# Lever clamp for perforated welding tables

**Who needs it and why**
- Fabricators fix frames and sheet parts on a welding table dozens of times a shift, often with one hand holding the work.
- They need a lever clamp that stands in a table hole and presses the work down quickly.

**What it must do**
- Press down with at least 4,500 N, for at most 400 N from the hand, and hold that force once the hand is gone.
- Take work from 0 to 300 mm high, and swing clear over it.
- Throat at least 100 mm, to the middle of the pressing face.
- One lever stroke moves the pressing face at least 8 mm, to pull down sprung work.
- Stay at the height where it is put while the hand moves to the lever.
- Close in under 3 seconds, one-handed and without tools.
- Release with a finger of the same hand, at 25 N or less.

**What it fits**
- Table holes of 28 +0.2 mm, on a 100 mm grid, in 25 mm steel plate.
- It drops in and lifts out by hand.
- Clamps must work side by side in neighbouring holes.

**Limits**
- Mass at most 2.5 kg.
- About 50 clampings a shift.
- Spatter, grinding dust and oil are normal. It must not slip under load with an oil film on it (friction 0.1).

**Making it**
- 10,000 a year.
- We make steel hand tools. Dies and moulds are justified at this volume, but we cannot sinter metal powder.

**Design reasoning**

## One hole has to carry everything

The brief asks for 4,500 N; I size for 5,000 N. I choose a throat of 119 mm, which puts the load 133 mm from the middle of the post. The post then carries 5,000 × 0.133 = 665 N m. That moment, not the force, sizes the rail, the foot and the arm.

The throat also leaves about 55 mm between the closed lever and the post, which is room for gloved fingers.

## A flat post, set on edge

The moment lies mainly in the plane of the arm, so the post is a flat rail, 28 × 11 mm, with its long side in that plane. Its section modulus is about 1,300 mm³, so it sees 665,000 / 1,300 = 510 MPa. A round bar of the same area, 19 mm across, would see about 1,000 MPa and would let the arm turn on it.

The rail's lower end is a tenon 25 mm across, with a modulus of about 990 mm³. If it took the whole moment it would see 670 MPa. The rail is therefore C45, hardened and tempered to about 45 HRC.

The rail ends 400 mm above the table. With the arm at the top, the hanging pad is 338 mm up, so it swings over 300 mm work.

## Holding in the table without a fastener

The foot is a 27.9 mm spigot under a 40 mm collar. Unloaded it turns and lifts out. Under load it tilts and jams against opposite walls of the hole. With only a narrow groove under the collar, the two contacts would be about 24 mm apart and need a friction of 24 / (2 × 133) = 0.09, just under the brief's 0.1. So a relief 7 mm wide brings them to 18 mm apart, which needs only 18 / (2 × 133) = 0.07. It is 0.25 mm deep, because the tilt uses up 0.3 × 7 / 18 = 0.12 mm.

Welding the rail to the foot would soften it where it is most loaded. Instead the tenon is pressed through the whole spigot, and a dog-point set screw in the collar secures it.

## An arm that locks wherever it stops

Pin holes in the rail would fix the height in steps. A 10 mm step could use up more than the whole pad stroke. A plain eye that tilts on the rail has no steps.

The eye has 0.2 mm of play and bears on a land only 18 mm high. It locks when friction exceeds 18 / (2 × 133) = 0.07, so an oily rail still holds. The land's edges each press with 665 / 0.018 = 37 kN, so the arm is hardened 42CrMo4.

The eye sits above the level of the main pin. With the pad on the table and the lever open, the eye's underside is 24 mm up and clears the 12 mm collar.

## Pressing: two cams and a ratchet

A toggle gives its force only near dead centre. This clamp yields by a few millimetres on low work and by far more on high work, so a toggle would need setting for each job.

A cam that holds by its own friction is simpler, but it loses on numbers. For 8 mm in a quarter turn it needs 5.7 mm of offset. To hold at a friction of 0.1 its radius must be about 51 mm. At a friction of 0.15 the lever then takes 4,500 × (5.7 + 0.15 × 57) = 64 N m, or over 410 N at a hand 155 mm out.

So the cam may slip back, and a ratchet holds it. Its arc has a radius of 22.5 mm, 7.2 mm off centre. The worst lever torque at 5,000 N is 5,000 × (7.2 + 0.15 × 28.5) = 57 N m, or about 370 N by hand.

Two 4 mm cam plates flank the lever, one on each cheek. Each presses on the pad with 0.418 × √(2,500 × 210,000 / (4 × 22.5)) = 1,010 MPa, so they are case-hardened 16MnCr5.

The arm carries ten teeth, 8° apart, and each click moves the pad by 1 mm at most. The pawl sits inside the lever as a strut. The steep tooth flank thrusts nearly at its pivot, about 24 mm off the main pin's axis, with up to 5,000 × 7.2 / 24 = 1,500 N. Pressing the trigger turns the pawl 9.7° and lifts it clear of the teeth, by about 0.6 mm at its nearest point.

## A pad that finds its own angle

The pad is a U of 2.5 mm steel hung on the main pin by two slots, so it slides and rocks. Its sole is 47 × 31 mm. Side washers hold the cams to within 0.2 mm of the flat between the bends; without them a cam could run 2 mm into a bend.

## Shapes that suit 10,000 a year

- **Arm:** drop forged, with the parting in its mid-plane and 5° of draft. Eye and teeth are broached before hardening.
- **Lever:** 2 mm S355 pressed to a channel, with its edges rolled in at the grip. The holes are pierced after forming.
- **Pad:** S355 strip from a progressive die, then case-hardened.
- **Cam plates and pawl:** blanked from 4 mm strip, since we cannot sinter. The cams' working edge is milled and the pawl's nose ground.
- **Foot and rail:** the foot is turned from 42CrMo4 bar and broached. The rail is sawn from drawn profile, and its tenon is turned, then ground after hardening.
- **Trigger:** PA6-GF30 moulded over the pawl's tail, which saves a joint.
- **Pins and pawl bush:** cold headed in 16MnCr5. The pins keep soft ends for riveting.

The M8 × 20 set screw, the two side washers and the end washer are bought. The trigger spring is coiled from 0.8 mm wire.

## Putting it together

1. Press the rail into the foot and fit the set screw with thread locker.
2. Put the bush in the pawl and the spring on the trigger, and push them into the lever.
3. Lay a cam plate on each cheek, and rivet the trigger pin. It draws the stack tight on the bush.
4. Set the lever over the arm's nose, add the side washers and pad, push in the main pin and rivet it over its end washer. A shoulder leaves the pad 0.4 mm of play.
5. Slide the arm onto the rail from the top.

## Check against the brief

The changes named below are not yet in the model that follows, and all of them hold up its release.

- **Force of 4,500 N, held:** missed at both ends of the height range.
  - On low work one click is worth about 2 kN (an estimate to be tested), so the force kept depends on the tooth reached. The ratchet needs finer steps, from smaller teeth, or from staggered pawls that drop singly and so cannot share one trigger moulding, of at most 5,000 − 4,500 = 500 N each, including what is lost as the lever falls back onto the tooth; their strength has to be worked out.
  - On 300 mm work the rail's bending alone lifts the pad by 4,500 × 133² × 333 / (210,000 × 18,200) = 6.9 mm. Play in the hole can take another 2.2 mm and play in the eye 1.5 mm, which together exceed the 9.0 mm available. The rail must be deeper; by how much has to be worked out, with 0.43 kg to spare.
- **Hand force:** about 330 N at 4,500 N with a friction of 0.15. Even with finer steps the hand may have to reach 5,000 N to keep 4,500 N, at 370 N. That is too near 400 N to call met until the friction is measured.
- **Work height and swing:** met, 0 to 338 mm.
- **Throat:** met, 119 mm.
- **Stroke:** met, 9.0 mm to the last tooth.
- **Staying at its height:** to be tested. On an oily rail, at a friction of 0.1, the head's centre of gravity must lie over 18 / (2 × 0.1) = 90 mm from the rail's middle; where it lies has to be worked out.
- **Closing time:** to be tested; the lever swings 80°.
- **Release at 25 N:** met unloaded, at 14 N rising to about 22 N. Missed at full force, where the trigger alone needs about 60 N (estimate). Pulling the lever first eases it, and the lever must be held because it kicks back. Tooth flanks and pawl nose must be undercut, so that the pawl lifts only once the hand has pulled the lever and carries the load; that pull is about as hard as closing, and the buyer must be asked whether it may come on top of the finger's 25 N.
- **Table fit:** met, with 0.1 to 0.3 mm of play.
- **Neighbouring holes:** met; the clamp is 40 mm wide.
- **Mass:** met as drawn, 2.07 kg; to be summed again with the deeper rail.
- **50 clampings a shift:** not shown. Fatigue of the rail at its press fit and of the eye's corners has to be worked out, then tested.
- **Spatter and dust:** to be tested before release, for jamming in the eye and teeth and for burns on the plastic trigger.
- **Grip with oil:** met at the eye and the spigot, 0.07 against 0.1. The pawl leaves little margin: until it is undercut it needs about 0.08 on its tooth without its spring's help. Spigot and pawl are to be tested, the spigot also for marks in the table's hole, where each contact takes 665 / 0.018 = 37 kN.

Two further weak spots stay open. Stress peaks in the eye's corners, at an estimated 900 MPa; unless the fatigue sum clears them, the eye's walls must be thicker. Over a narrow bar the pad's sole bends at about 450 MPa even if its whole length shares the load, so it may dish. The sole must be thicker; the size is still to be found.

design.py (build123d, millimetres) builds the pieces and their assembly, and ends with product, the parts list, where each made piece names the folder of its shop programs. Its other words: bodies: what moves as one, the first standing still; joins: how the copies of a body hold; joints: a tree, each at 0 in the pose drawn; after: joints that move first; holds_by: the pair that keeps a setting, or hand, or load; stops: copies that meet at the end of a range; followers: pushed along until they touch; springs: their two ends; order: each copy with the way it comes from, and how far; show: about six seconds of the product at work; stands: false if it is held, hung or bolted down; mounted: what a wall, door or bench holds; set: formed after fitting; comes_out: pulls right out; pushed: stays until it is moved on; yearly: how many are made in a year; spec: the ratings, loads, sizes and flows of such a product; turn: leaves its place by turning.

FILE: design.py
"""Ratchet lever clamp for welding tables with 28 mm holes: size 300 x 120, 5000 N."""
from math import acos, atan2, cos, radians, sin

from build123d import *


# Outlines are lists of corners: (x, z) or (x, z, radius).


def polar(radius, angle):
    return radius * cos(radians(angle)), radius * sin(radians(angle))


def belt(*circles):
    """Corners of an outline drawn anticlockwise round circles (x, z, radius); a negative radius is a hollow."""
    normals = []
    for (x0, z0, r0), (x1, z1, r1) in zip(circles, circles[1:] + circles[:1]):
        angle = atan2(z1 - z0, x1 - x0) - acos((r0 - r1) / Vector(x1 - x0, z1 - z0).length)
        normals.append(Vector(cos(angle), sin(angle)))
    mitres = [(a + b) / (1 + a.dot(b)) for a, b in zip(normals[-1:] + normals, normals)]
    return [(x + r * m.X, z + r * m.Y, abs(r)) for (x, z, r), m in zip(circles, mitres)]


# Foot: weld bolt 28, for table holes of 28 +0.2
SPIGOT_D, SPIGOT_L, SPIGOT_LEAD = 27.9, 28.5, 1.5
COLLAR_D, COLLAR_H, EDGE_BREAK = 40, 12, 0.5
RELIEF_D, RELIEF_W, RELIEF_R = 27.4, 7, 0.5  # leaves 18 mm to bear in a 25 mm plate, so that an oily spigot jams
FOOT_H = SPIGOT_L + COLLAR_H
MORTISE_D, MORTISE_W, MORTISE_R = 25, 11.2, 0.5  # a slot with round ends, so that the spigot stays solid beside the rail
POCKET_DEPTH, POCKET_R = 9, 3.1  # its ends fit the rail's edges without play
SCREW_D, SCREW_L, SCREW_KEY, KEY_DEPTH, SCREW_LEAD, DOG_D, DOG_L = 8, 20, 4, 5, 0.6, 5.5, 4  # ISO 4028 M8 x 20
SCREW_Z, SCREW_SINK_D = SPIGOT_L + COLLAR_H / 2, 9.5

# Rail
RAIL_W, RAIL_T, RAIL_R = 28, 11, 3
FLANGE_W, HOLLOW_W, HOLLOW_DEPTH = 4.7, 17, 0.6
RAIL_TOP, TOP_FLAT_D = SPIGOT_L + 400, 26
# The tenon is pressed in flush with the spigot's end, and runs out into the rail's edges with no shoulder
TENON_D, TENON_L, TENON_LEAD, TENON_R = MORTISE_D + 0.03, FOOT_H - POCKET_DEPTH, 1.5, 15
SEAT_D, SEAT_Y = 5.6, HOLLOW_DEPTH - RAIL_T / 2  # takes the set screw's dog; the screw tightens in its countersink
SCREW_Y = SEAT_Y + (SCREW_SINK_D - SCREW_D) / 2 + SCREW_LEAD + DOG_L - SCREW_L

# Arm: x from the rail's middle, z from the main pin
REACH = 125  # rail's edge to main pin; the throat, to the pad's middle, is 119
PIVOT_X, PIVOT_Z = RAIL_W / 2 + REACH, 224.5
EYE_PLAY, EYE_BACK, EYE_BOTTOM, BAND_TOP, EYE_TOP, ARM_TOP = 0.2, -29, 4.5, 17.5, 25, 30.5
LAND_FROM, LAND_TO = 7.5, 25.5  # the eye bears on this short land, so that it locks on an oily rail
EYE_RELIEF = (RAIL_W + 1.6, RAIL_T + 1.6, 4.2)  # above and below the land: length, width, corner radius
EYE_W, CROWN_W, BEAM_W, CRANK_W, NOSE_W = 28, 23, 19, 14, 8.8
NECK_FROM, NECK_TO, CRANK_FROM, CRANK_END, NOSE_END = 16, 33, 76, 101, PIVOT_X + 30.5
FORGE_DRAFT, FORGE_R, NOSE_R, RECESS_DRAFT = 5, 1.5, 1, 25
EYE_CORNER_R, BLEND_R = 10, 15
CREASE_Z, CREASE_R, BEAM_LEAN = 19, 10, 9
BEAM = [(EYE_BACK, EYE_BOTTOM, 3), (NECK_FROM, EYE_BOTTOM, 20), (NECK_TO, 3, 20), (79, 2, 4), (95, -10, 3), (CRANK_END, -10, 2.5),
        (CRANK_END, -3, 3), (73, 26, 3), (15, ARM_TOP, 3), (1.5, BAND_TOP, 2), (EYE_BACK, BAND_TOP, 3)]
CROWN = [(-26, 12), (14, 12), (14, EYE_TOP), (-18.5, EYE_TOP, 3)]
NOSE = [(72, 20.5), (84, 4), (97, -9.5), (NOSE_END, -11.5, 2.5), (NOSE_END, 15, 2), (PIVOT_X, 15), (113, 15), (98, 20, 6)]
LUG_NOTCH = [(31, 15.4), (28.3, 13.5, 1), (26, 8.5, 1), (22, 8.5, 1)]  # from the main pin; the lug's flat top stops the pawl
BEAM_PANEL = [(36, 8, 1.5), (73, 7, 1.5), (73, 17, 1.5), (36, 18, 1.5)]
NECK_PANEL = [(17, 8, 2), (32, 6.5, 3), (32, 19, 3), (17, 15, 2)]
PANEL_DEPTH = 0.8
WEB = [(93, 12, 1.5), (112, -5.5, 2), (164.5, -5.5, 1.5), (164.5, 7.5, 1.5), (PIVOT_X, 7.5), (PIVOT_X, 12)]
WEB_R, WEB_DEPTH = 20, 1.5
HUB_R = 10
TEETH, TOOTH_PITCH, FIRST_TOOTH = 10, 8, 30
TIP_R, ROOT_R, ROOT_FILLET, TOOTH_STOCK = 26, 23.7, 0.5, 1.5
TIP_LAND, FLANK_LEAN, RUN_OUT = 1, 1.4, 148  # degrees about the main pin; the flank thrusts straight at the pawl's pivot

# Pins
MAIN_D, MAIN_HEAD = 12, (20, 3.2)  # heads: across, high
TAIL_D, TAIL_HEAD = 8, (13, 1.9)
END_WASHER, SIDE_WASHER = (8.4, 20, 1.5), (13, 19, 1.8)  # bore, outside, thickness; the side washers are DIN 988 shim rings
SMALL_D, SMALL_HEAD = 5, (9, 2)
UNDER_HEAD_R = 0.2
PIN_PLAY, COATED_PLAY, END_PLAY = 0.2, 0.4, 0.4
PAWL_PIVOT = polar(34.5, 125)

# Lever: this and all that follows is measured from the main pin
LEVER_T, LEVER_W, LEVER_BEND_R = 2, 13.5, 4
# Its back from heel to tip, and the line that its cheeks are trimmed to
LEVER_BACK = [(-61, 27), (-50, 54, 30), (-36, 165, 100), (-25.5, 189.5, 6.5), (0, 196)]
GRIP_X = -23
GRIP = [(-13, 183, 3), (GRIP_X, 163, 60)]
LEVER_SIDE = [(-36, 200), *GRIP, (GRIP_X, 52.5, 40), (13.5, 9, 10), (8.5, -13.5, 8),
              (-27, -18, 3), (-27, -3.5, 10), (-61, 42), (-61, 200)]  # flat cheeks, with no joggle
ROLL_FROM, ROLL_TO, ROLL_R = 92, 102, 6.1  # above the trigger both edges roll in, and close the grip on the hand's side

# Cam plate: the sole rides on an arc 7.2 off centre, which falls 1 mm a click
PLATE_T = 4
CAM_X, CAM_Z, CAM_R = -6.5, -3, 22.5
CAM = [(0, 0, 11.5), (*PAWL_PIVOT, 7), (-20.5, 4.5, -3), (-17.5, -15, 8), (CAM_X, CAM_Z, CAM_R), (4, -9.8, 10)]  # heel, eye, waist, toe, eccentric, lead-in
STACK_W = LEVER_W + 2 * PLATE_T

# Pad
PAD_L, PAD_W, PAD_T, PAD_BEND_R = 47, 31, 2.5, 2
SHOULDER_Y = (PAD_W + END_PLAY) / 2  # the main pin's shoulder leaves the pad free
PAD_OFFSET, PAD_TOP = 6, (-1, 2, 13)
SOLE_Z = -31.5  # with no work under it, the pad hangs at the end of its slots
SLOT_W, SLOT_ANGLE, SLOT_L = 12.6, 100, 16.5
PAD_BACK, PAD_FORTH = -30.7, 47  # its swing with the lever open, until the sole meets the arm

# Trigger, pawl and spring
TRIGGER_W, TRIGGER_R, MOULD_DRAFT = 8.8, 1.2, 1
TRIGGER = [(-3.5, 32.5, 1.5), (-3.5, 38, 1.5), (-19, 49.5, 19), (-6, 80, 1.5), (-32.5, 91, 3), (-33.5, 80, 3), (-24.5, 75, 4), (-29.9, 32.5, 2)]
HOLLOW = [(-40, 69), (-13.2, 69.5, 0.8), (-9.2, 78.7, 1.5), (-40, 91.5)]  # the trigger's head is cored out to keep it light
BUSH_D, BUSH_L, BOSS_D = 7, LEVER_W - 2 * LEVER_T, 13  # the pawl turns on a bush, which holds the lever's cheeks apart
PAWL_TOOTH = 8  # the tooth that the pawl stands against
CAUGHT = FIRST_TOOTH + PAWL_TOOTH * TOOTH_PITCH
NOSE_PLAY = 0.2  # degrees, so that the pawl drops freely past a flank
PAWL = [(*polar(ROOT_R + 0.07, CAUGHT + FLANK_LEAN + NOSE_PLAY), 0.8), (-1.55, 27.4, 4), (-2, 31.8, 1.5), (-6, 32, 1.5), (-6, 36.8, 2),
        (-21.8, 48.6, 21), (-13.8, 68, 2), (-22.9, 68, 2), (-28.8, 17.7, 7.6), (-14, 22, 7), (-7.5, 26.7, 2),
        polar(TIP_R, CAUGHT + TOOTH_PITCH - TIP_LAND)]
SPRING_D, SPRING_WIRE, SPRING_COILS, SPRING_FREE, SPRING_L = 6.5, 0.8, 11, 29, 19.8
PEG_D, PEG_L, PEG_R = 4.5, 8, 1.5  # holds the spring on the trigger
PIP_D, PIP_H, PIT_D, PIT_DEPTH = 4, 2, 5, 1.2  # squeezed out of the lever's back for the spring's other end
SPRING_AT, SPRING_LEAN, SPRING_ROOM = (-26.1, 0, 62.3), 7.2, 20.7
SPRING_SEAT = Plane(origin=SPRING_AT, z_dir=Vector(-1, 0, 0).rotate(Axis.Y, SPRING_LEAN))  # square to the lever's back

# Ratings and travel
FORCE, HAND_FORCE, STROKE = 5000, 400, 9.5
LEVER_OPEN, LEVER_SHUT, TRIGGER_PRESSED, PAD_TRAVEL = -68, 12.4, 9.7, 11.8
ARM_LOW, ARM_HIGH = FOOT_H - PIVOT_Z - EYE_BOTTOM, RAIL_TOP - PIVOT_Z - ARM_TOP

RAIL_HALF = [(HOLLOW_W / 2, HOLLOW_DEPTH - RAIL_T / 2), (RAIL_W / 2 - FLANGE_W, -RAIL_T / 2), (RAIL_W / 2, -RAIL_T / 2, RAIL_R),
             (RAIL_W / 2, RAIL_T / 2, RAIL_R), (RAIL_W / 2 - FLANGE_W, RAIL_T / 2), (HOLLOW_W / 2, RAIL_T / 2 - HOLLOW_DEPTH)]
RAIL_SECTION = RAIL_HALF + [(-x, -y, *r) for x, y, *r in RAIL_HALF]


def outline(corners):
    """A face from corners, rounded where they have a radius."""
    with BuildSketch() as sketch:
        Polygon(*[c[:2] for c in corners], align=None)
        for x, z, *radius in corners:
            if radius:
                fillet(sketch.vertices().sort_by_distance((x, z, 0))[0], *radius)
    return sketch.face()


def mortise():
    with BuildSketch() as slot:
        Circle(MORTISE_D / 2)
        Rectangle(COLLAR_D, MORTISE_W, mode=Mode.INTERSECT)
        fillet(slot.vertices().filter_by(lambda v: abs(v.Y) > 1), MORTISE_R)
    return slot.face()


def make_foot():
    with BuildPart() as foot:
        with BuildSketch(Plane.XZ):
            Polygon((0, 0), (SPIGOT_D / 2 - EDGE_BREAK, 0), (SPIGOT_D / 2, SPIGOT_LEAD), (SPIGOT_D / 2, SPIGOT_L - RELIEF_R),
                    (COLLAR_D / 2, SPIGOT_L - RELIEF_R), (COLLAR_D / 2, FOOT_H), (0, FOOT_H), align=None)
            with Locations((RELIEF_D / 2, SPIGOT_L)):
                RectangleRounded(COLLAR_D, RELIEF_W, RELIEF_R, align=(Align.MIN, Align.MAX), mode=Mode.SUBTRACT)
        revolve()
        chamfer(foot.edges().filter_by(GeomType.CIRCLE).group_by(SortBy.RADIUS)[-1], EDGE_BREAK)
        # Pocket for the rail, and mortise for its tenon
        with BuildSketch(Plane.XY.offset(FOOT_H)):
            RectangleRounded(RAIL_W, MORTISE_W, POCKET_R)
        extrude(amount=-POCKET_DEPTH, mode=Mode.SUBTRACT)
        extrude(mortise(), FOOT_H, mode=Mode.SUBTRACT)
        with Locations(Plane.XZ.offset(COLLAR_D / 2)), Locations((0, SCREW_Z)):
            CounterSinkHole(SCREW_D / 2, SCREW_SINK_D / 2, COLLAR_D / 2, 90)
    return foot.part


def make_rail():
    with BuildPart() as rail:
        extrude(outline(RAIL_SECTION), RAIL_TOP)
        # Turned to a tenon below, chamfered on top
        turned = [(0, 0), (TENON_D / 2 - EDGE_BREAK, 0), (TENON_D / 2, TENON_LEAD), (TENON_D / 2, TENON_L + TENON_R, TENON_R),
                  (RAIL_W, TENON_L + TENON_R), (RAIL_W, RAIL_TOP + TOP_FLAT_D / 2 - RAIL_W), (TOP_FLAT_D / 2, RAIL_TOP), (0, RAIL_TOP)]
        revolve(Plane.XZ * outline(turned), mode=Mode.INTERSECT)
        with Locations(Plane.XZ.offset(-SEAT_Y)), Locations((0, SCREW_Z)):
            CounterSinkHole(SEAT_D / 2, SCREW_SINK_D / 2, RAIL_T, 90)
    return rail.part


def make_set_screw():
    with BuildPart() as screw:
        Cylinder(SCREW_D / 2, SCREW_L - DOG_L, align=(Align.CENTER, Align.CENTER, Align.MAX))
        chamfer(screw.edges().filter_by(GeomType.CIRCLE), SCREW_LEAD)
        Cylinder(DOG_D / 2, SCREW_L, align=(Align.CENTER, Align.CENTER, Align.MAX))
        with BuildSketch():
            RegularPolygon(SCREW_KEY / 2, 6, major_radius=False)
        extrude(amount=-KEY_DEPTH, mode=Mode.SUBTRACT)
    return screw.part


def arm_plan(inset=0):
    """The arm from above: a wide eye that necks down to the beam."""
    eye, beam = EYE_W / 2 - inset, BEAM_W / 2 - inset
    side = [(EYE_BACK - 2, 4 - eye), (EYE_BACK + 5, -eye, EYE_CORNER_R), (NECK_FROM, -eye, BLEND_R), (NECK_TO, -beam, BLEND_R),
            (CRANK_FROM, -beam, BLEND_R), (CRANK_END + 1, inset - CRANK_W / 2)]
    return outline(side + [(x, -y, *r) for x, y, *r in reversed(side)])


def arm_forging():
    """The arm as it leaves the dies, which part on y = 0."""
    with BuildPart() as half:
        # Eye and cranked beam, whose flanks lean in toward the top
        with BuildSketch(Plane.XY.offset(CREASE_Z)) as plan:
            add(arm_plan())
        extrude(amount=-2 * CREASE_Z)
        extrude(plan.sketch, ARM_TOP - CREASE_Z + 1, taper=BEAM_LEAN)
        fillet(half.edges().filter_by_position(Axis.Z, CREASE_Z - 0.1, CREASE_Z + 0.1), CREASE_R)
        extrude(Plane.XZ * outline(BEAM), EYE_W / 2 + 1, taper=FORGE_DRAFT, mode=Mode.INTERSECT)
        flanks = [e for f in half.faces() if f.normal_at().Y < -0.5 for e in f.edges()]
        fillet([e for e in flanks if flanks.count(e) == 1], FORGE_R)
        # Crown, which lengthens the eye
        with BuildPart() as crown:
            extrude(Plane.XZ * outline(CROWN), CROWN_W / 2, taper=FORGE_DRAFT)
            fillet(crown.edges().group_by(Axis.Y)[0], FORGE_R)
        # Nose, with the arc for the teeth and a sunken web round the hub
        with BuildPart() as nose:
            with BuildSketch(Plane.XZ):
                add(outline(NOSE))
                with Locations((PIVOT_X, 0)):
                    Circle(TIP_R + TOOTH_STOCK, arc_size=180, align=None)
            extrude(amount=NOSE_W / 2, taper=FORGE_DRAFT)
            fillet(nose.edges().group_by(Axis.Y)[0], NOSE_R)
            with BuildSketch(Plane.XZ.offset(NOSE_W / 2)):
                add(outline(WEB))
                with Locations((PIVOT_X, 0)):
                    Circle(WEB_R, arc_size=180, align=None)
                    Circle(HUB_R, mode=Mode.SUBTRACT)
            extrude(amount=-WEB_DEPTH, taper=RECESS_DRAFT, mode=Mode.SUBTRACT)
        # Sunken panels in the flank
        with BuildPart(mode=Mode.SUBTRACT):
            for panel, width in (BEAM_PANEL, BEAM_W), (NECK_PANEL, EYE_W):
                with BuildSketch(Plane.XZ.offset(width / 2)):
                    add(outline(panel))
                extrude(amount=(BEAM_W - width) / 2 - 1, taper=RECESS_DRAFT)
            extrude(arm_plan(PANEL_DEPTH), ARM_TOP, mode=Mode.SUBTRACT)
        mirror(about=Plane.XZ)
    return half.part


def tooth_gaps():
    """What the broach takes from the arm's rim, about the main pin: a ramp, a land and a steep flank for each tooth."""
    corners = list(LUG_NOTCH)
    for k in range(TEETH + 1):
        tip = FIRST_TOOTH + k * TOOTH_PITCH
        corners += [polar(TIP_R, tip - TIP_LAND), polar(TIP_R, tip), (*polar(ROOT_R, tip + FLANK_LEAN), ROOT_FILLET)]
    return corners[:-1] + [polar(TIP_R + 2, RUN_OUT), polar(3 * TIP_R, 105), polar(3 * TIP_R, 65)]


def make_arm():
    with BuildPart() as arm:
        add(arm_forging())
        with BuildSketch(Plane.XZ), Locations((PIVOT_X, 0)):
            add(outline(tooth_gaps()))
            Circle((MAIN_D + PIN_PLAY) / 2)
        extrude(amount=NOSE_W, both=True, mode=Mode.SUBTRACT)
        with BuildSketch():
            RectangleRounded(RAIL_W + EYE_PLAY, RAIL_T + EYE_PLAY, RAIL_R)
        extrude(amount=ARM_TOP, mode=Mode.SUBTRACT)
        with BuildSketch(Plane.XY, Plane.XY.offset(LAND_TO)):
            RectangleRounded(*EYE_RELIEF)
        extrude(amount=LAND_FROM, mode=Mode.SUBTRACT)
    return arm.part


def lever_form(inset):
    """All that lies within the lever's back and cheeks, inset from their outside."""
    with BuildPart() as form:
        with BuildSketch(Plane.XZ):
            add(outline(LEVER_BACK + [(40, -40), (LEVER_BACK[0][0], -40)]))
            if inset:
                offset(amount=-inset, kind=Kind.INTERSECTION)
        extrude(amount=LEVER_W / 2 - inset, both=True)
        fillet(form.edges().filter_by(Plane.XZ), LEVER_BEND_R + LEVER_T - inset)
    return form.part


def lever_channel(side):
    """The lever as pressed and pierced, its cheeks trimmed to these corners."""
    with BuildPart() as lever:
        add(lever_form(0))
        add(lever_form(LEVER_T), mode=Mode.SUBTRACT)
        with BuildSketch(Plane.XZ):
            add(outline(side))
            Circle((MAIN_D + COATED_PLAY) / 2, mode=Mode.SUBTRACT)
            with Locations(PAWL_PIVOT):
                Circle((SMALL_D + COATED_PLAY) / 2, mode=Mode.SUBTRACT)
        extrude(amount=LEVER_W, both=True, mode=Mode.INTERSECT)
    return lever.part


def make_lever():
    (tip_x, tip_z, _), (_, knee_z, knee_r) = GRIP
    # Sections of a cheek's edge, about the centre that it rolls round
    flat, rolled = (Plane((GRIP_X - ROLL_R - 0.1, LEVER_W / 2 - ROLL_R, z)) for z in (ROLL_FROM, ROLL_TO))
    with BuildPart() as lever:
        add(lever_channel(LEVER_SIDE))
        with BuildLine(Plane.XZ) as edge:
            FilletPolyline((GRIP_X, ROLL_TO), (GRIP_X, knee_z), (2 * tip_x - GRIP_X, 2 * tip_z - knee_z), radius=knee_r)
        with BuildSketch(rolled) as strip:
            Rectangle(2 * ROLL_R, 2 * LEVER_W, align=(Align.MIN, Align.CENTER))
        sweep(path=edge.line, mode=Mode.SUBTRACT)
        extrude(strip.sketch, ROLL_FROM - ROLL_TO, mode=Mode.SUBTRACT)
        with BuildPart():
            with BuildSketch(rolled) as lip:
                Circle(ROLL_R, arc_size=90, align=None)
                Circle(ROLL_R - LEVER_T, mode=Mode.SUBTRACT)
            sweep(path=edge.line)
            extrude(Plane.XZ * outline(LEVER_SIDE), LEVER_W, both=True, mode=Mode.INTERSECT)
            with BuildSketch(flat) as cheek, Locations((0, ROLL_R)):
                Rectangle(GRIP_X - flat.origin.X, LEVER_T, align=(Align.MIN, Align.MAX))
            loft([cheek.sketch, lip.sketch], ruled=True)
            mirror(about=Plane.XZ)
        # Pip for the spring, and the pit that its punch leaves
        with Locations(SPRING_SEAT.offset(SPRING_ROOM - PIP_H)):
            Cylinder(PIP_D / 2, PIP_H + LEVER_T / 2, align=None)
        with Locations(SPRING_SEAT.offset(SPRING_ROOM + LEVER_T)):
            Hole(PIT_D / 2, PIT_DEPTH)
    return lever.part


def make_cam_plate():
    with BuildPart() as plate:
        with BuildSketch(Plane.XZ):
            add(outline(belt(*CAM)))
            Circle((MAIN_D + PIN_PLAY) / 2, mode=Mode.SUBTRACT)
            with Locations(PAWL_PIVOT):
                Circle((SMALL_D + PIN_PLAY) / 2, mode=Mode.SUBTRACT)
        extrude(amount=PLATE_T / 2, both=True)
    return plate.part


def pad_cheek():
    """Corners of a cheek above its bend: front, rounded top, rear."""
    z = SOLE_Z + PAD_T + PAD_BEND_R
    front, top, rear = belt((PAD_L / 2 - PAD_OFFSET, z, 0), PAD_TOP, (-PAD_L / 2 - PAD_OFFSET, z, 0))
    return front[:2], top, rear[:2]


def make_pad():
    front, top, rear = pad_cheek()
    with BuildPart() as pad:
        with BuildSketch(Plane.YZ):
            with Locations((0, SOLE_Z)):
                RectangleRounded(PAD_W, 2 * PAD_L, PAD_BEND_R + PAD_T, align=(Align.CENTER, Align.MIN))
            offset(amount=-PAD_T, mode=Mode.SUBTRACT)
        extrude(amount=PAD_L, both=True)
        with BuildSketch(Plane.XZ):
            add(outline([front, top, rear, (rear[0], SOLE_Z), (front[0], SOLE_Z)]))
            with Locations(polar(-SLOT_L / 2, SLOT_ANGLE)):
                SlotCenterToCenter(SLOT_L, SLOT_W, SLOT_ANGLE, mode=Mode.SUBTRACT)
        extrude(amount=PAD_W, both=True, mode=Mode.INTERSECT)
    return pad.part


def make_pawl():
    with BuildPart() as pawl:
        with BuildSketch(Plane.XZ):
            add(outline(PAWL))
            with Locations(PAWL_PIVOT):
                Circle((BUSH_D + PIN_PLAY) / 2, mode=Mode.SUBTRACT)
        extrude(amount=PLATE_T / 2, both=True)
    return pawl.part


def trigger_core():
    """The room in the trigger's head, which draws out toward the lever's back."""
    back, bottom = HOLLOW[0]
    with BuildPart() as core:
        with BuildSketch(Plane.YZ.offset(back)), Locations((0, bottom)):
            Rectangle(PLATE_T + 0.5, bottom)
        extrude(amount=-back, taper=MOULD_DRAFT)
        extrude(Plane.XZ * outline(HOLLOW), PLATE_T, both=True, mode=Mode.INTERSECT)
    return core.part


def make_trigger():
    with BuildPart() as trigger:
        extrude(Plane.XZ * outline(TRIGGER), TRIGGER_W / 2, taper=MOULD_DRAFT)
        fillet(trigger.edges().group_by(Axis.Y)[0], TRIGGER_R)
        # Bosses guide the pawl between the lever's cheeks
        with BuildSketch(Plane.XZ), Locations(PAWL_PIVOT):
            Circle(BOSS_D / 2)
            Circle((BUSH_D + COATED_PLAY) / 2, mode=Mode.SUBTRACT)
        extrude(amount=TRIGGER_W / 2, taper=MOULD_DRAFT)
        mirror(about=Plane.XZ)
        add(trigger_core(), mode=Mode.SUBTRACT)
        with BuildSketch(SPRING_SEAT.offset(-1)):
            Circle(PEG_D / 2)
        extrude(amount=PEG_L + 1)
        fillet(trigger.edges(Select.LAST).sort_by(Axis(SPRING_SEAT.location))[-1], PEG_R)
        add(make_pawl(), mode=Mode.SUBTRACT)
    return trigger.part


def pin_end(d, length, head_d, head_h):
    """A shank along z, and its head, a shallow dome."""
    with BuildPart() as pin:
        with BuildSketch(Plane.XZ) as section:
            with BuildLine():
                top, rim = (0, length + head_h), (head_d / 2, length + head_h / 2)
                Polyline(top, (0, 0), (d / 2, 0), (d / 2, length), (head_d / 2, length), rim)
                TangentArc(top, rim, tangent=(1, 0))
            make_face()
            fillet(section.vertices().sort_by_distance((*rim, 0))[0], head_h / 2)
            fillet(section.vertices().sort_by_distance((d / 2, length, 0))[0], UNDER_HEAD_R)
        revolve()
    return pin.part


def make_main_pin():
    with BuildPart() as pin:
        add(pin_end(MAIN_D, SHOULDER_Y, *MAIN_HEAD), rotation=(180, 0, 0))
        Cylinder(MAIN_D / 2, SHOULDER_Y, align=None)
        add(pin_end(TAIL_D, SHOULDER_Y + END_WASHER[2], *TAIL_HEAD))
        fillet(pin.edges().filter_by(Plane.XY).sort_by_distance((0, 0, SHOULDER_Y))[0], UNDER_HEAD_R)
    return pin.part


def make_trigger_pin():
    with BuildPart() as pin:
        add(pin_end(SMALL_D, STACK_W / 2, *SMALL_HEAD))
        mirror(about=Plane.XY)
    return pin.part


def ring(bore, outside, length):
    with BuildPart() as tube:
        with BuildSketch():
            Circle(outside / 2)
            Circle(bore / 2, mode=Mode.SUBTRACT)
        extrude(amount=length)
    return tube.part


def make_pawl_bush():
    return ring(SMALL_D + PIN_PLAY, BUSH_D, BUSH_L)


def make_side_washer():
    return ring(*SIDE_WASHER)


def make_end_washer():
    return ring(*END_WASHER)


def make_trigger_spring():
    return ring(SPRING_D - 2 * SPRING_WIRE, SPRING_D, SPRING_L)


PIVOT = Vector(PIVOT_X, 0, PIVOT_Z)
TRIGGER_PIVOT = PIVOT + Plane.XZ.from_local_coords(PAWL_PIVOT)
SPRING_FROM = PIVOT + SPRING_SEAT.origin
SPRING_TO = SPRING_FROM + SPRING_SEAT.z_dir * SPRING_L

if __name__ == "__main__":
    cam_plate, side_washer = make_cam_plate(), make_side_washer()
    assembly = Compound(children=[
        Location() * make_foot(),  # Foot-1
        Location() * make_rail(),  # Rail-1
        Location((0, SCREW_Y, SCREW_Z), (90, 0, 0)) * make_set_screw(),  # Set screw-1
        Location((0, 0, PIVOT_Z)) * make_arm(),  # Arm-1
        Location(PIVOT) * make_lever(),  # Lever-1
        *[Location(PIVOT + (0, side * (LEVER_W + PLATE_T) / 2, 0)) * cam_plate for side in (-1, 1)],  # Cam plate
        *[Location(PIVOT + (0, side * STACK_W / 2, 0), (-90 * side, 0, 0)) * side_washer for side in (-1, 1)],  # Side washer
        Location(PIVOT) * make_pad(),  # Pad-1
        Location(PIVOT, (-90, 0, 0)) * make_main_pin(),  # Main pin-1
        Location(PIVOT + (0, SHOULDER_Y, 0), (-90, 0, 0)) * make_end_washer(),  # End washer-1
        Location(TRIGGER_PIVOT, (-90, 0, 0)) * make_trigger_pin(),  # Trigger pin-1
        Location(TRIGGER_PIVOT - (0, BUSH_L / 2, 0), (-90, 0, 0)) * make_pawl_bush(),  # Pawl bush-1
        Location(PIVOT) * make_pawl(),  # Pawl-1
        Location(PIVOT) * make_trigger(),  # Trigger-1
        Location(PIVOT) * SPRING_SEAT.location * make_trigger_spring(),  # Trigger spring-1
    ])

product = {
    "name": "Welding table lever clamp",
    "yearly": 10000,
    "pieces": {
        "Foot": {"folder": "foot", "material": "alloy steel 42CrMo4", "finish": "blackened steel"},
        "Rail": {"folder": "rail", "material": "steel C45", "finish": "zinc steel"},
        "Set screw": {"bought": "ISO4028 M8x20 set screw, dog point", "material": "steel", "finish": "blackened steel",
                      "threads": [{"male": True, "d": SCREW_D, "pitch": 1.25, "from": [0, 0, 0], "to": [0, 0, DOG_L - SCREW_L]}]},
        "Arm": {"folder": "arm", "material": "alloy steel 42CrMo4", "finish": "zinc steel"},
        "Lever": {"folder": "lever", "material": "structural steel S355", "finish": "#e3111f paint"},
        "Cam plate": {"folder": "cam_plate", "material": "case-hardening steel 16MnCr5", "finish": "steel"},  # grey phosphate
        "Pad": {"folder": "pad", "material": "structural steel S355", "finish": "zinc steel"},  # cold-forming strip S355MC
        "Main pin": {"folder": "main_pin", "material": "case-hardening steel 16MnCr5", "finish": "zinc steel", "set": True},
        "Side washer": {"bought": "DIN988 shim washer 13 x 19 x 1.8", "material": "steel", "finish": "steel"},
        "End washer": {"bought": "washer 8.4 x 20 x 1.5", "material": "steel", "finish": "zinc steel"},
        "Trigger pin": {"folder": "trigger_pin", "material": "case-hardening steel 16MnCr5", "finish": "zinc steel", "set": True},
        "Pawl bush": {"folder": "pawl_bush", "material": "case-hardening steel 16MnCr5", "finish": "steel"},
        "Pawl": {"folder": "pawl", "material": "case-hardening steel 16MnCr5", "finish": "zinc steel"},
        "Trigger": {"folder": "trigger", "material": "PA6-GF30", "finish": "black plastic"},
        "Trigger spring": {"folder": "trigger_spring", "material": "spring steel", "finish": "zinc steel"},
    },
    "bodies": {
        "post": ["Foot-1", "Rail-1", "Set screw-1"],
        "arm": ["Arm-1", "Main pin-1", "End washer-1"],  # the pin floats, captive between its heads, and may turn in the arm
        "lever": ["Lever-1", "Cam plate-1", "Cam plate-2", "Side washer-1", "Side washer-2", "Trigger pin-1", "Pawl bush-1", "Trigger spring-1"],
        "trigger": ["Pawl-1", "Trigger-1"],
        "pad": ["Pad-1"],
    },
    "joins": [
        ["Rail-1", "Foot-1", "press"],
        ["Set screw-1", "Foot-1", "glue"],  # medium-strength thread locker
        ["Trigger pin-1", "Cam plate-2", "stake"],  # draws cam plates and cheeks tight on the bush
        ["Main pin-1", "End washer-1", "stake"],
        ["Trigger-1", "Pawl-1", "overmould"],
    ],
    "joints": [
        # Over the table the pad lands before the arm meets the collar; the last 12 mm are reached only past the table's edge
        {"name": "height", "type": "slide", "on": "post", "moves": "arm", "at": [0, 0, PIVOT_Z + BAND_TOP], "axis": [0, 0, 1],
         "range": [ARM_LOW, ARM_HIGH], "comes_out": True, "holds_by": ["Arm-1", "Rail-1"]},
        {"name": "lever", "type": "hinge", "on": "arm", "moves": "lever", "at": PIVOT, "axis": [0, -1, 0],
         "range": [LEVER_OPEN, LEVER_SHUT], "holds_by": ["Pawl-1", "Arm-1"]},  # one range, though it opens only with the trigger pressed
        {"name": "trigger", "type": "hinge", "on": "lever", "moves": "trigger", "at": TRIGGER_PIVOT, "axis": [0, -1, 0],
         "range": [0, TRIGGER_PRESSED]},
        {"name": "pad", "type": "turn-slide", "on": "arm", "moves": "pad", "at": PIVOT, "axis": Plane.XZ.from_local_coords(polar(1, SLOT_ANGLE)),
         "about": [0, -1, 0], "range": {"slide": [0, PAD_TRAVEL], "turn": [PAD_BACK, PAD_FORTH]}, "after": {"lever": LEVER_OPEN}, "holds_by": "load"},
    ],
    "stops": [
        {"joint": "height", "at": ARM_LOW, "between": ["Arm-1", "Foot-1"]},
        {"joint": "lever", "at": LEVER_OPEN, "between": ["Pawl-1", "Arm-1"]},
        {"joint": "lever", "at": LEVER_SHUT, "between": ["Lever-1", "Arm-1"]},
        {"joint": "trigger", "at": TRIGGER_PRESSED, "between": ["Trigger-1", "Lever-1"]},
        {"joint": "pad.slide", "at": 0, "between": ["Pad-1", "Main pin-1"]},
        {"joint": "pad.slide", "at": PAD_TRAVEL, "between": ["Pad-1", "Cam plate-1"]},
        {"joint": "pad.turn", "at": PAD_BACK, "between": ["Pad-1", "Arm-1"]},
        {"joint": "pad.turn", "at": PAD_FORTH, "between": ["Pad-1", "Arm-1"]},
    ],
    "followers": [
        {"joint": "trigger", "between": ["Pawl-1", "Arm-1"], "toward": -1},  # the spring keeps the pawl on the teeth
        {"joint": "pad.slide", "between": ["Pad-1", "Cam plate-1"], "pushed": True},  # both cams push it down, and the work pushes it back
    ],
    "springs": [{"copy": "Trigger spring-1", "from": ["trigger", SPRING_FROM], "to": ["lever", SPRING_TO]}],
    "order": [
        {"put": ["Foot-1"]},
        {"put": ["Rail-1"], "from": [0, 0, 1], "travel": 45},
        {"put": ["Set screw-1"], "from": [0, -1, 0], "travel": 25},
        {"group": "head", "steps": [
            # The trigger is not slid on but moulded round the pawl
            {"group": "release", "steps": [{"put": ["Pawl-1"]}, {"put": ["Trigger-1"], "from": [0, 0, 1], "travel": 60},
                                           {"put": ["Pawl bush-1"], "from": [0, -1, 0], "travel": 15},
                                           {"put": ["Trigger spring-1"], "from": SPRING_SEAT.z_dir, "travel": 15}]},
            {"put": ["Lever-1"]},
            {"put": ["@release"], "from": -SPRING_SEAT.z_dir, "travel": 60},
            {"put": ["Cam plate-1"], "from": [0, -1, 0], "travel": 10},
            {"put": ["Cam plate-2"], "from": [0, 1, 0], "travel": 10},
            {"put": ["Trigger pin-1"], "from": [0, -1, 0], "travel": 30},
            {"put": ["Arm-1"], "from": [0, 0, -1], "travel": 65},
            {"put": ["Side washer-1"], "from": [0, -1, 0], "travel": 10},
            {"put": ["Side washer-2"], "from": [0, 1, 0], "travel": 10},
            {"put": ["Pad-1"], "from": [0, 0, -1], "travel": 50},
            {"put": ["Main pin-1"], "from": [0, -1, 0], "travel": 45},
            {"put": ["End washer-1"], "from": [0, 1, 0], "travel": 10},
        ]},
        {"put": ["@head"], "from": [0, 0, 1], "travel": 240},
    ],
    "show": [
        {"move": {"trigger": TRIGGER_PRESSED}, "seconds": 0.5},
        {"move": {"lever": LEVER_OPEN, "trigger": TRIGGER_PRESSED}, "seconds": 1},
        {"move": {"height": -120, "trigger": TRIGGER_PRESSED / 2}, "seconds": 1},
        {"move": {"height": -120 - PAD_TRAVEL, "pad.slide": PAD_TRAVEL}, "seconds": 0.5},
        {"move": {"lever": TOOTH_PITCH + 1}, "seconds": 2.7},  # the pawl clicks over the teeth
        {"move": {"lever": TOOTH_PITCH, "trigger": 0}, "seconds": 0.3},  # and takes the load
    ],
    "stands": False,
    "mounted": ["Foot-1"],  # not bolted: it swivels in its hole and lifts out, until the load cocks it fast
    "spec": {
        "size": [None, COLLAR_D, RAIL_TOP],
        "grams": 2070,
        "mates": [["Foot-1", "weld bolt 28"]],
        "work": [{"drive": "lever", "by": "arm", "out": "pad.slide", "travel": STROKE, "newtons": FORCE}],
        "loads": [{"on": "Pad-1", "newtons": FORCE, "way": [0, 0, 1], "at": PIVOT + (CAM_X, 0, SOLE_Z)},
                  {"joint": "lever", "newtons": HAND_FORCE}],
    },
}
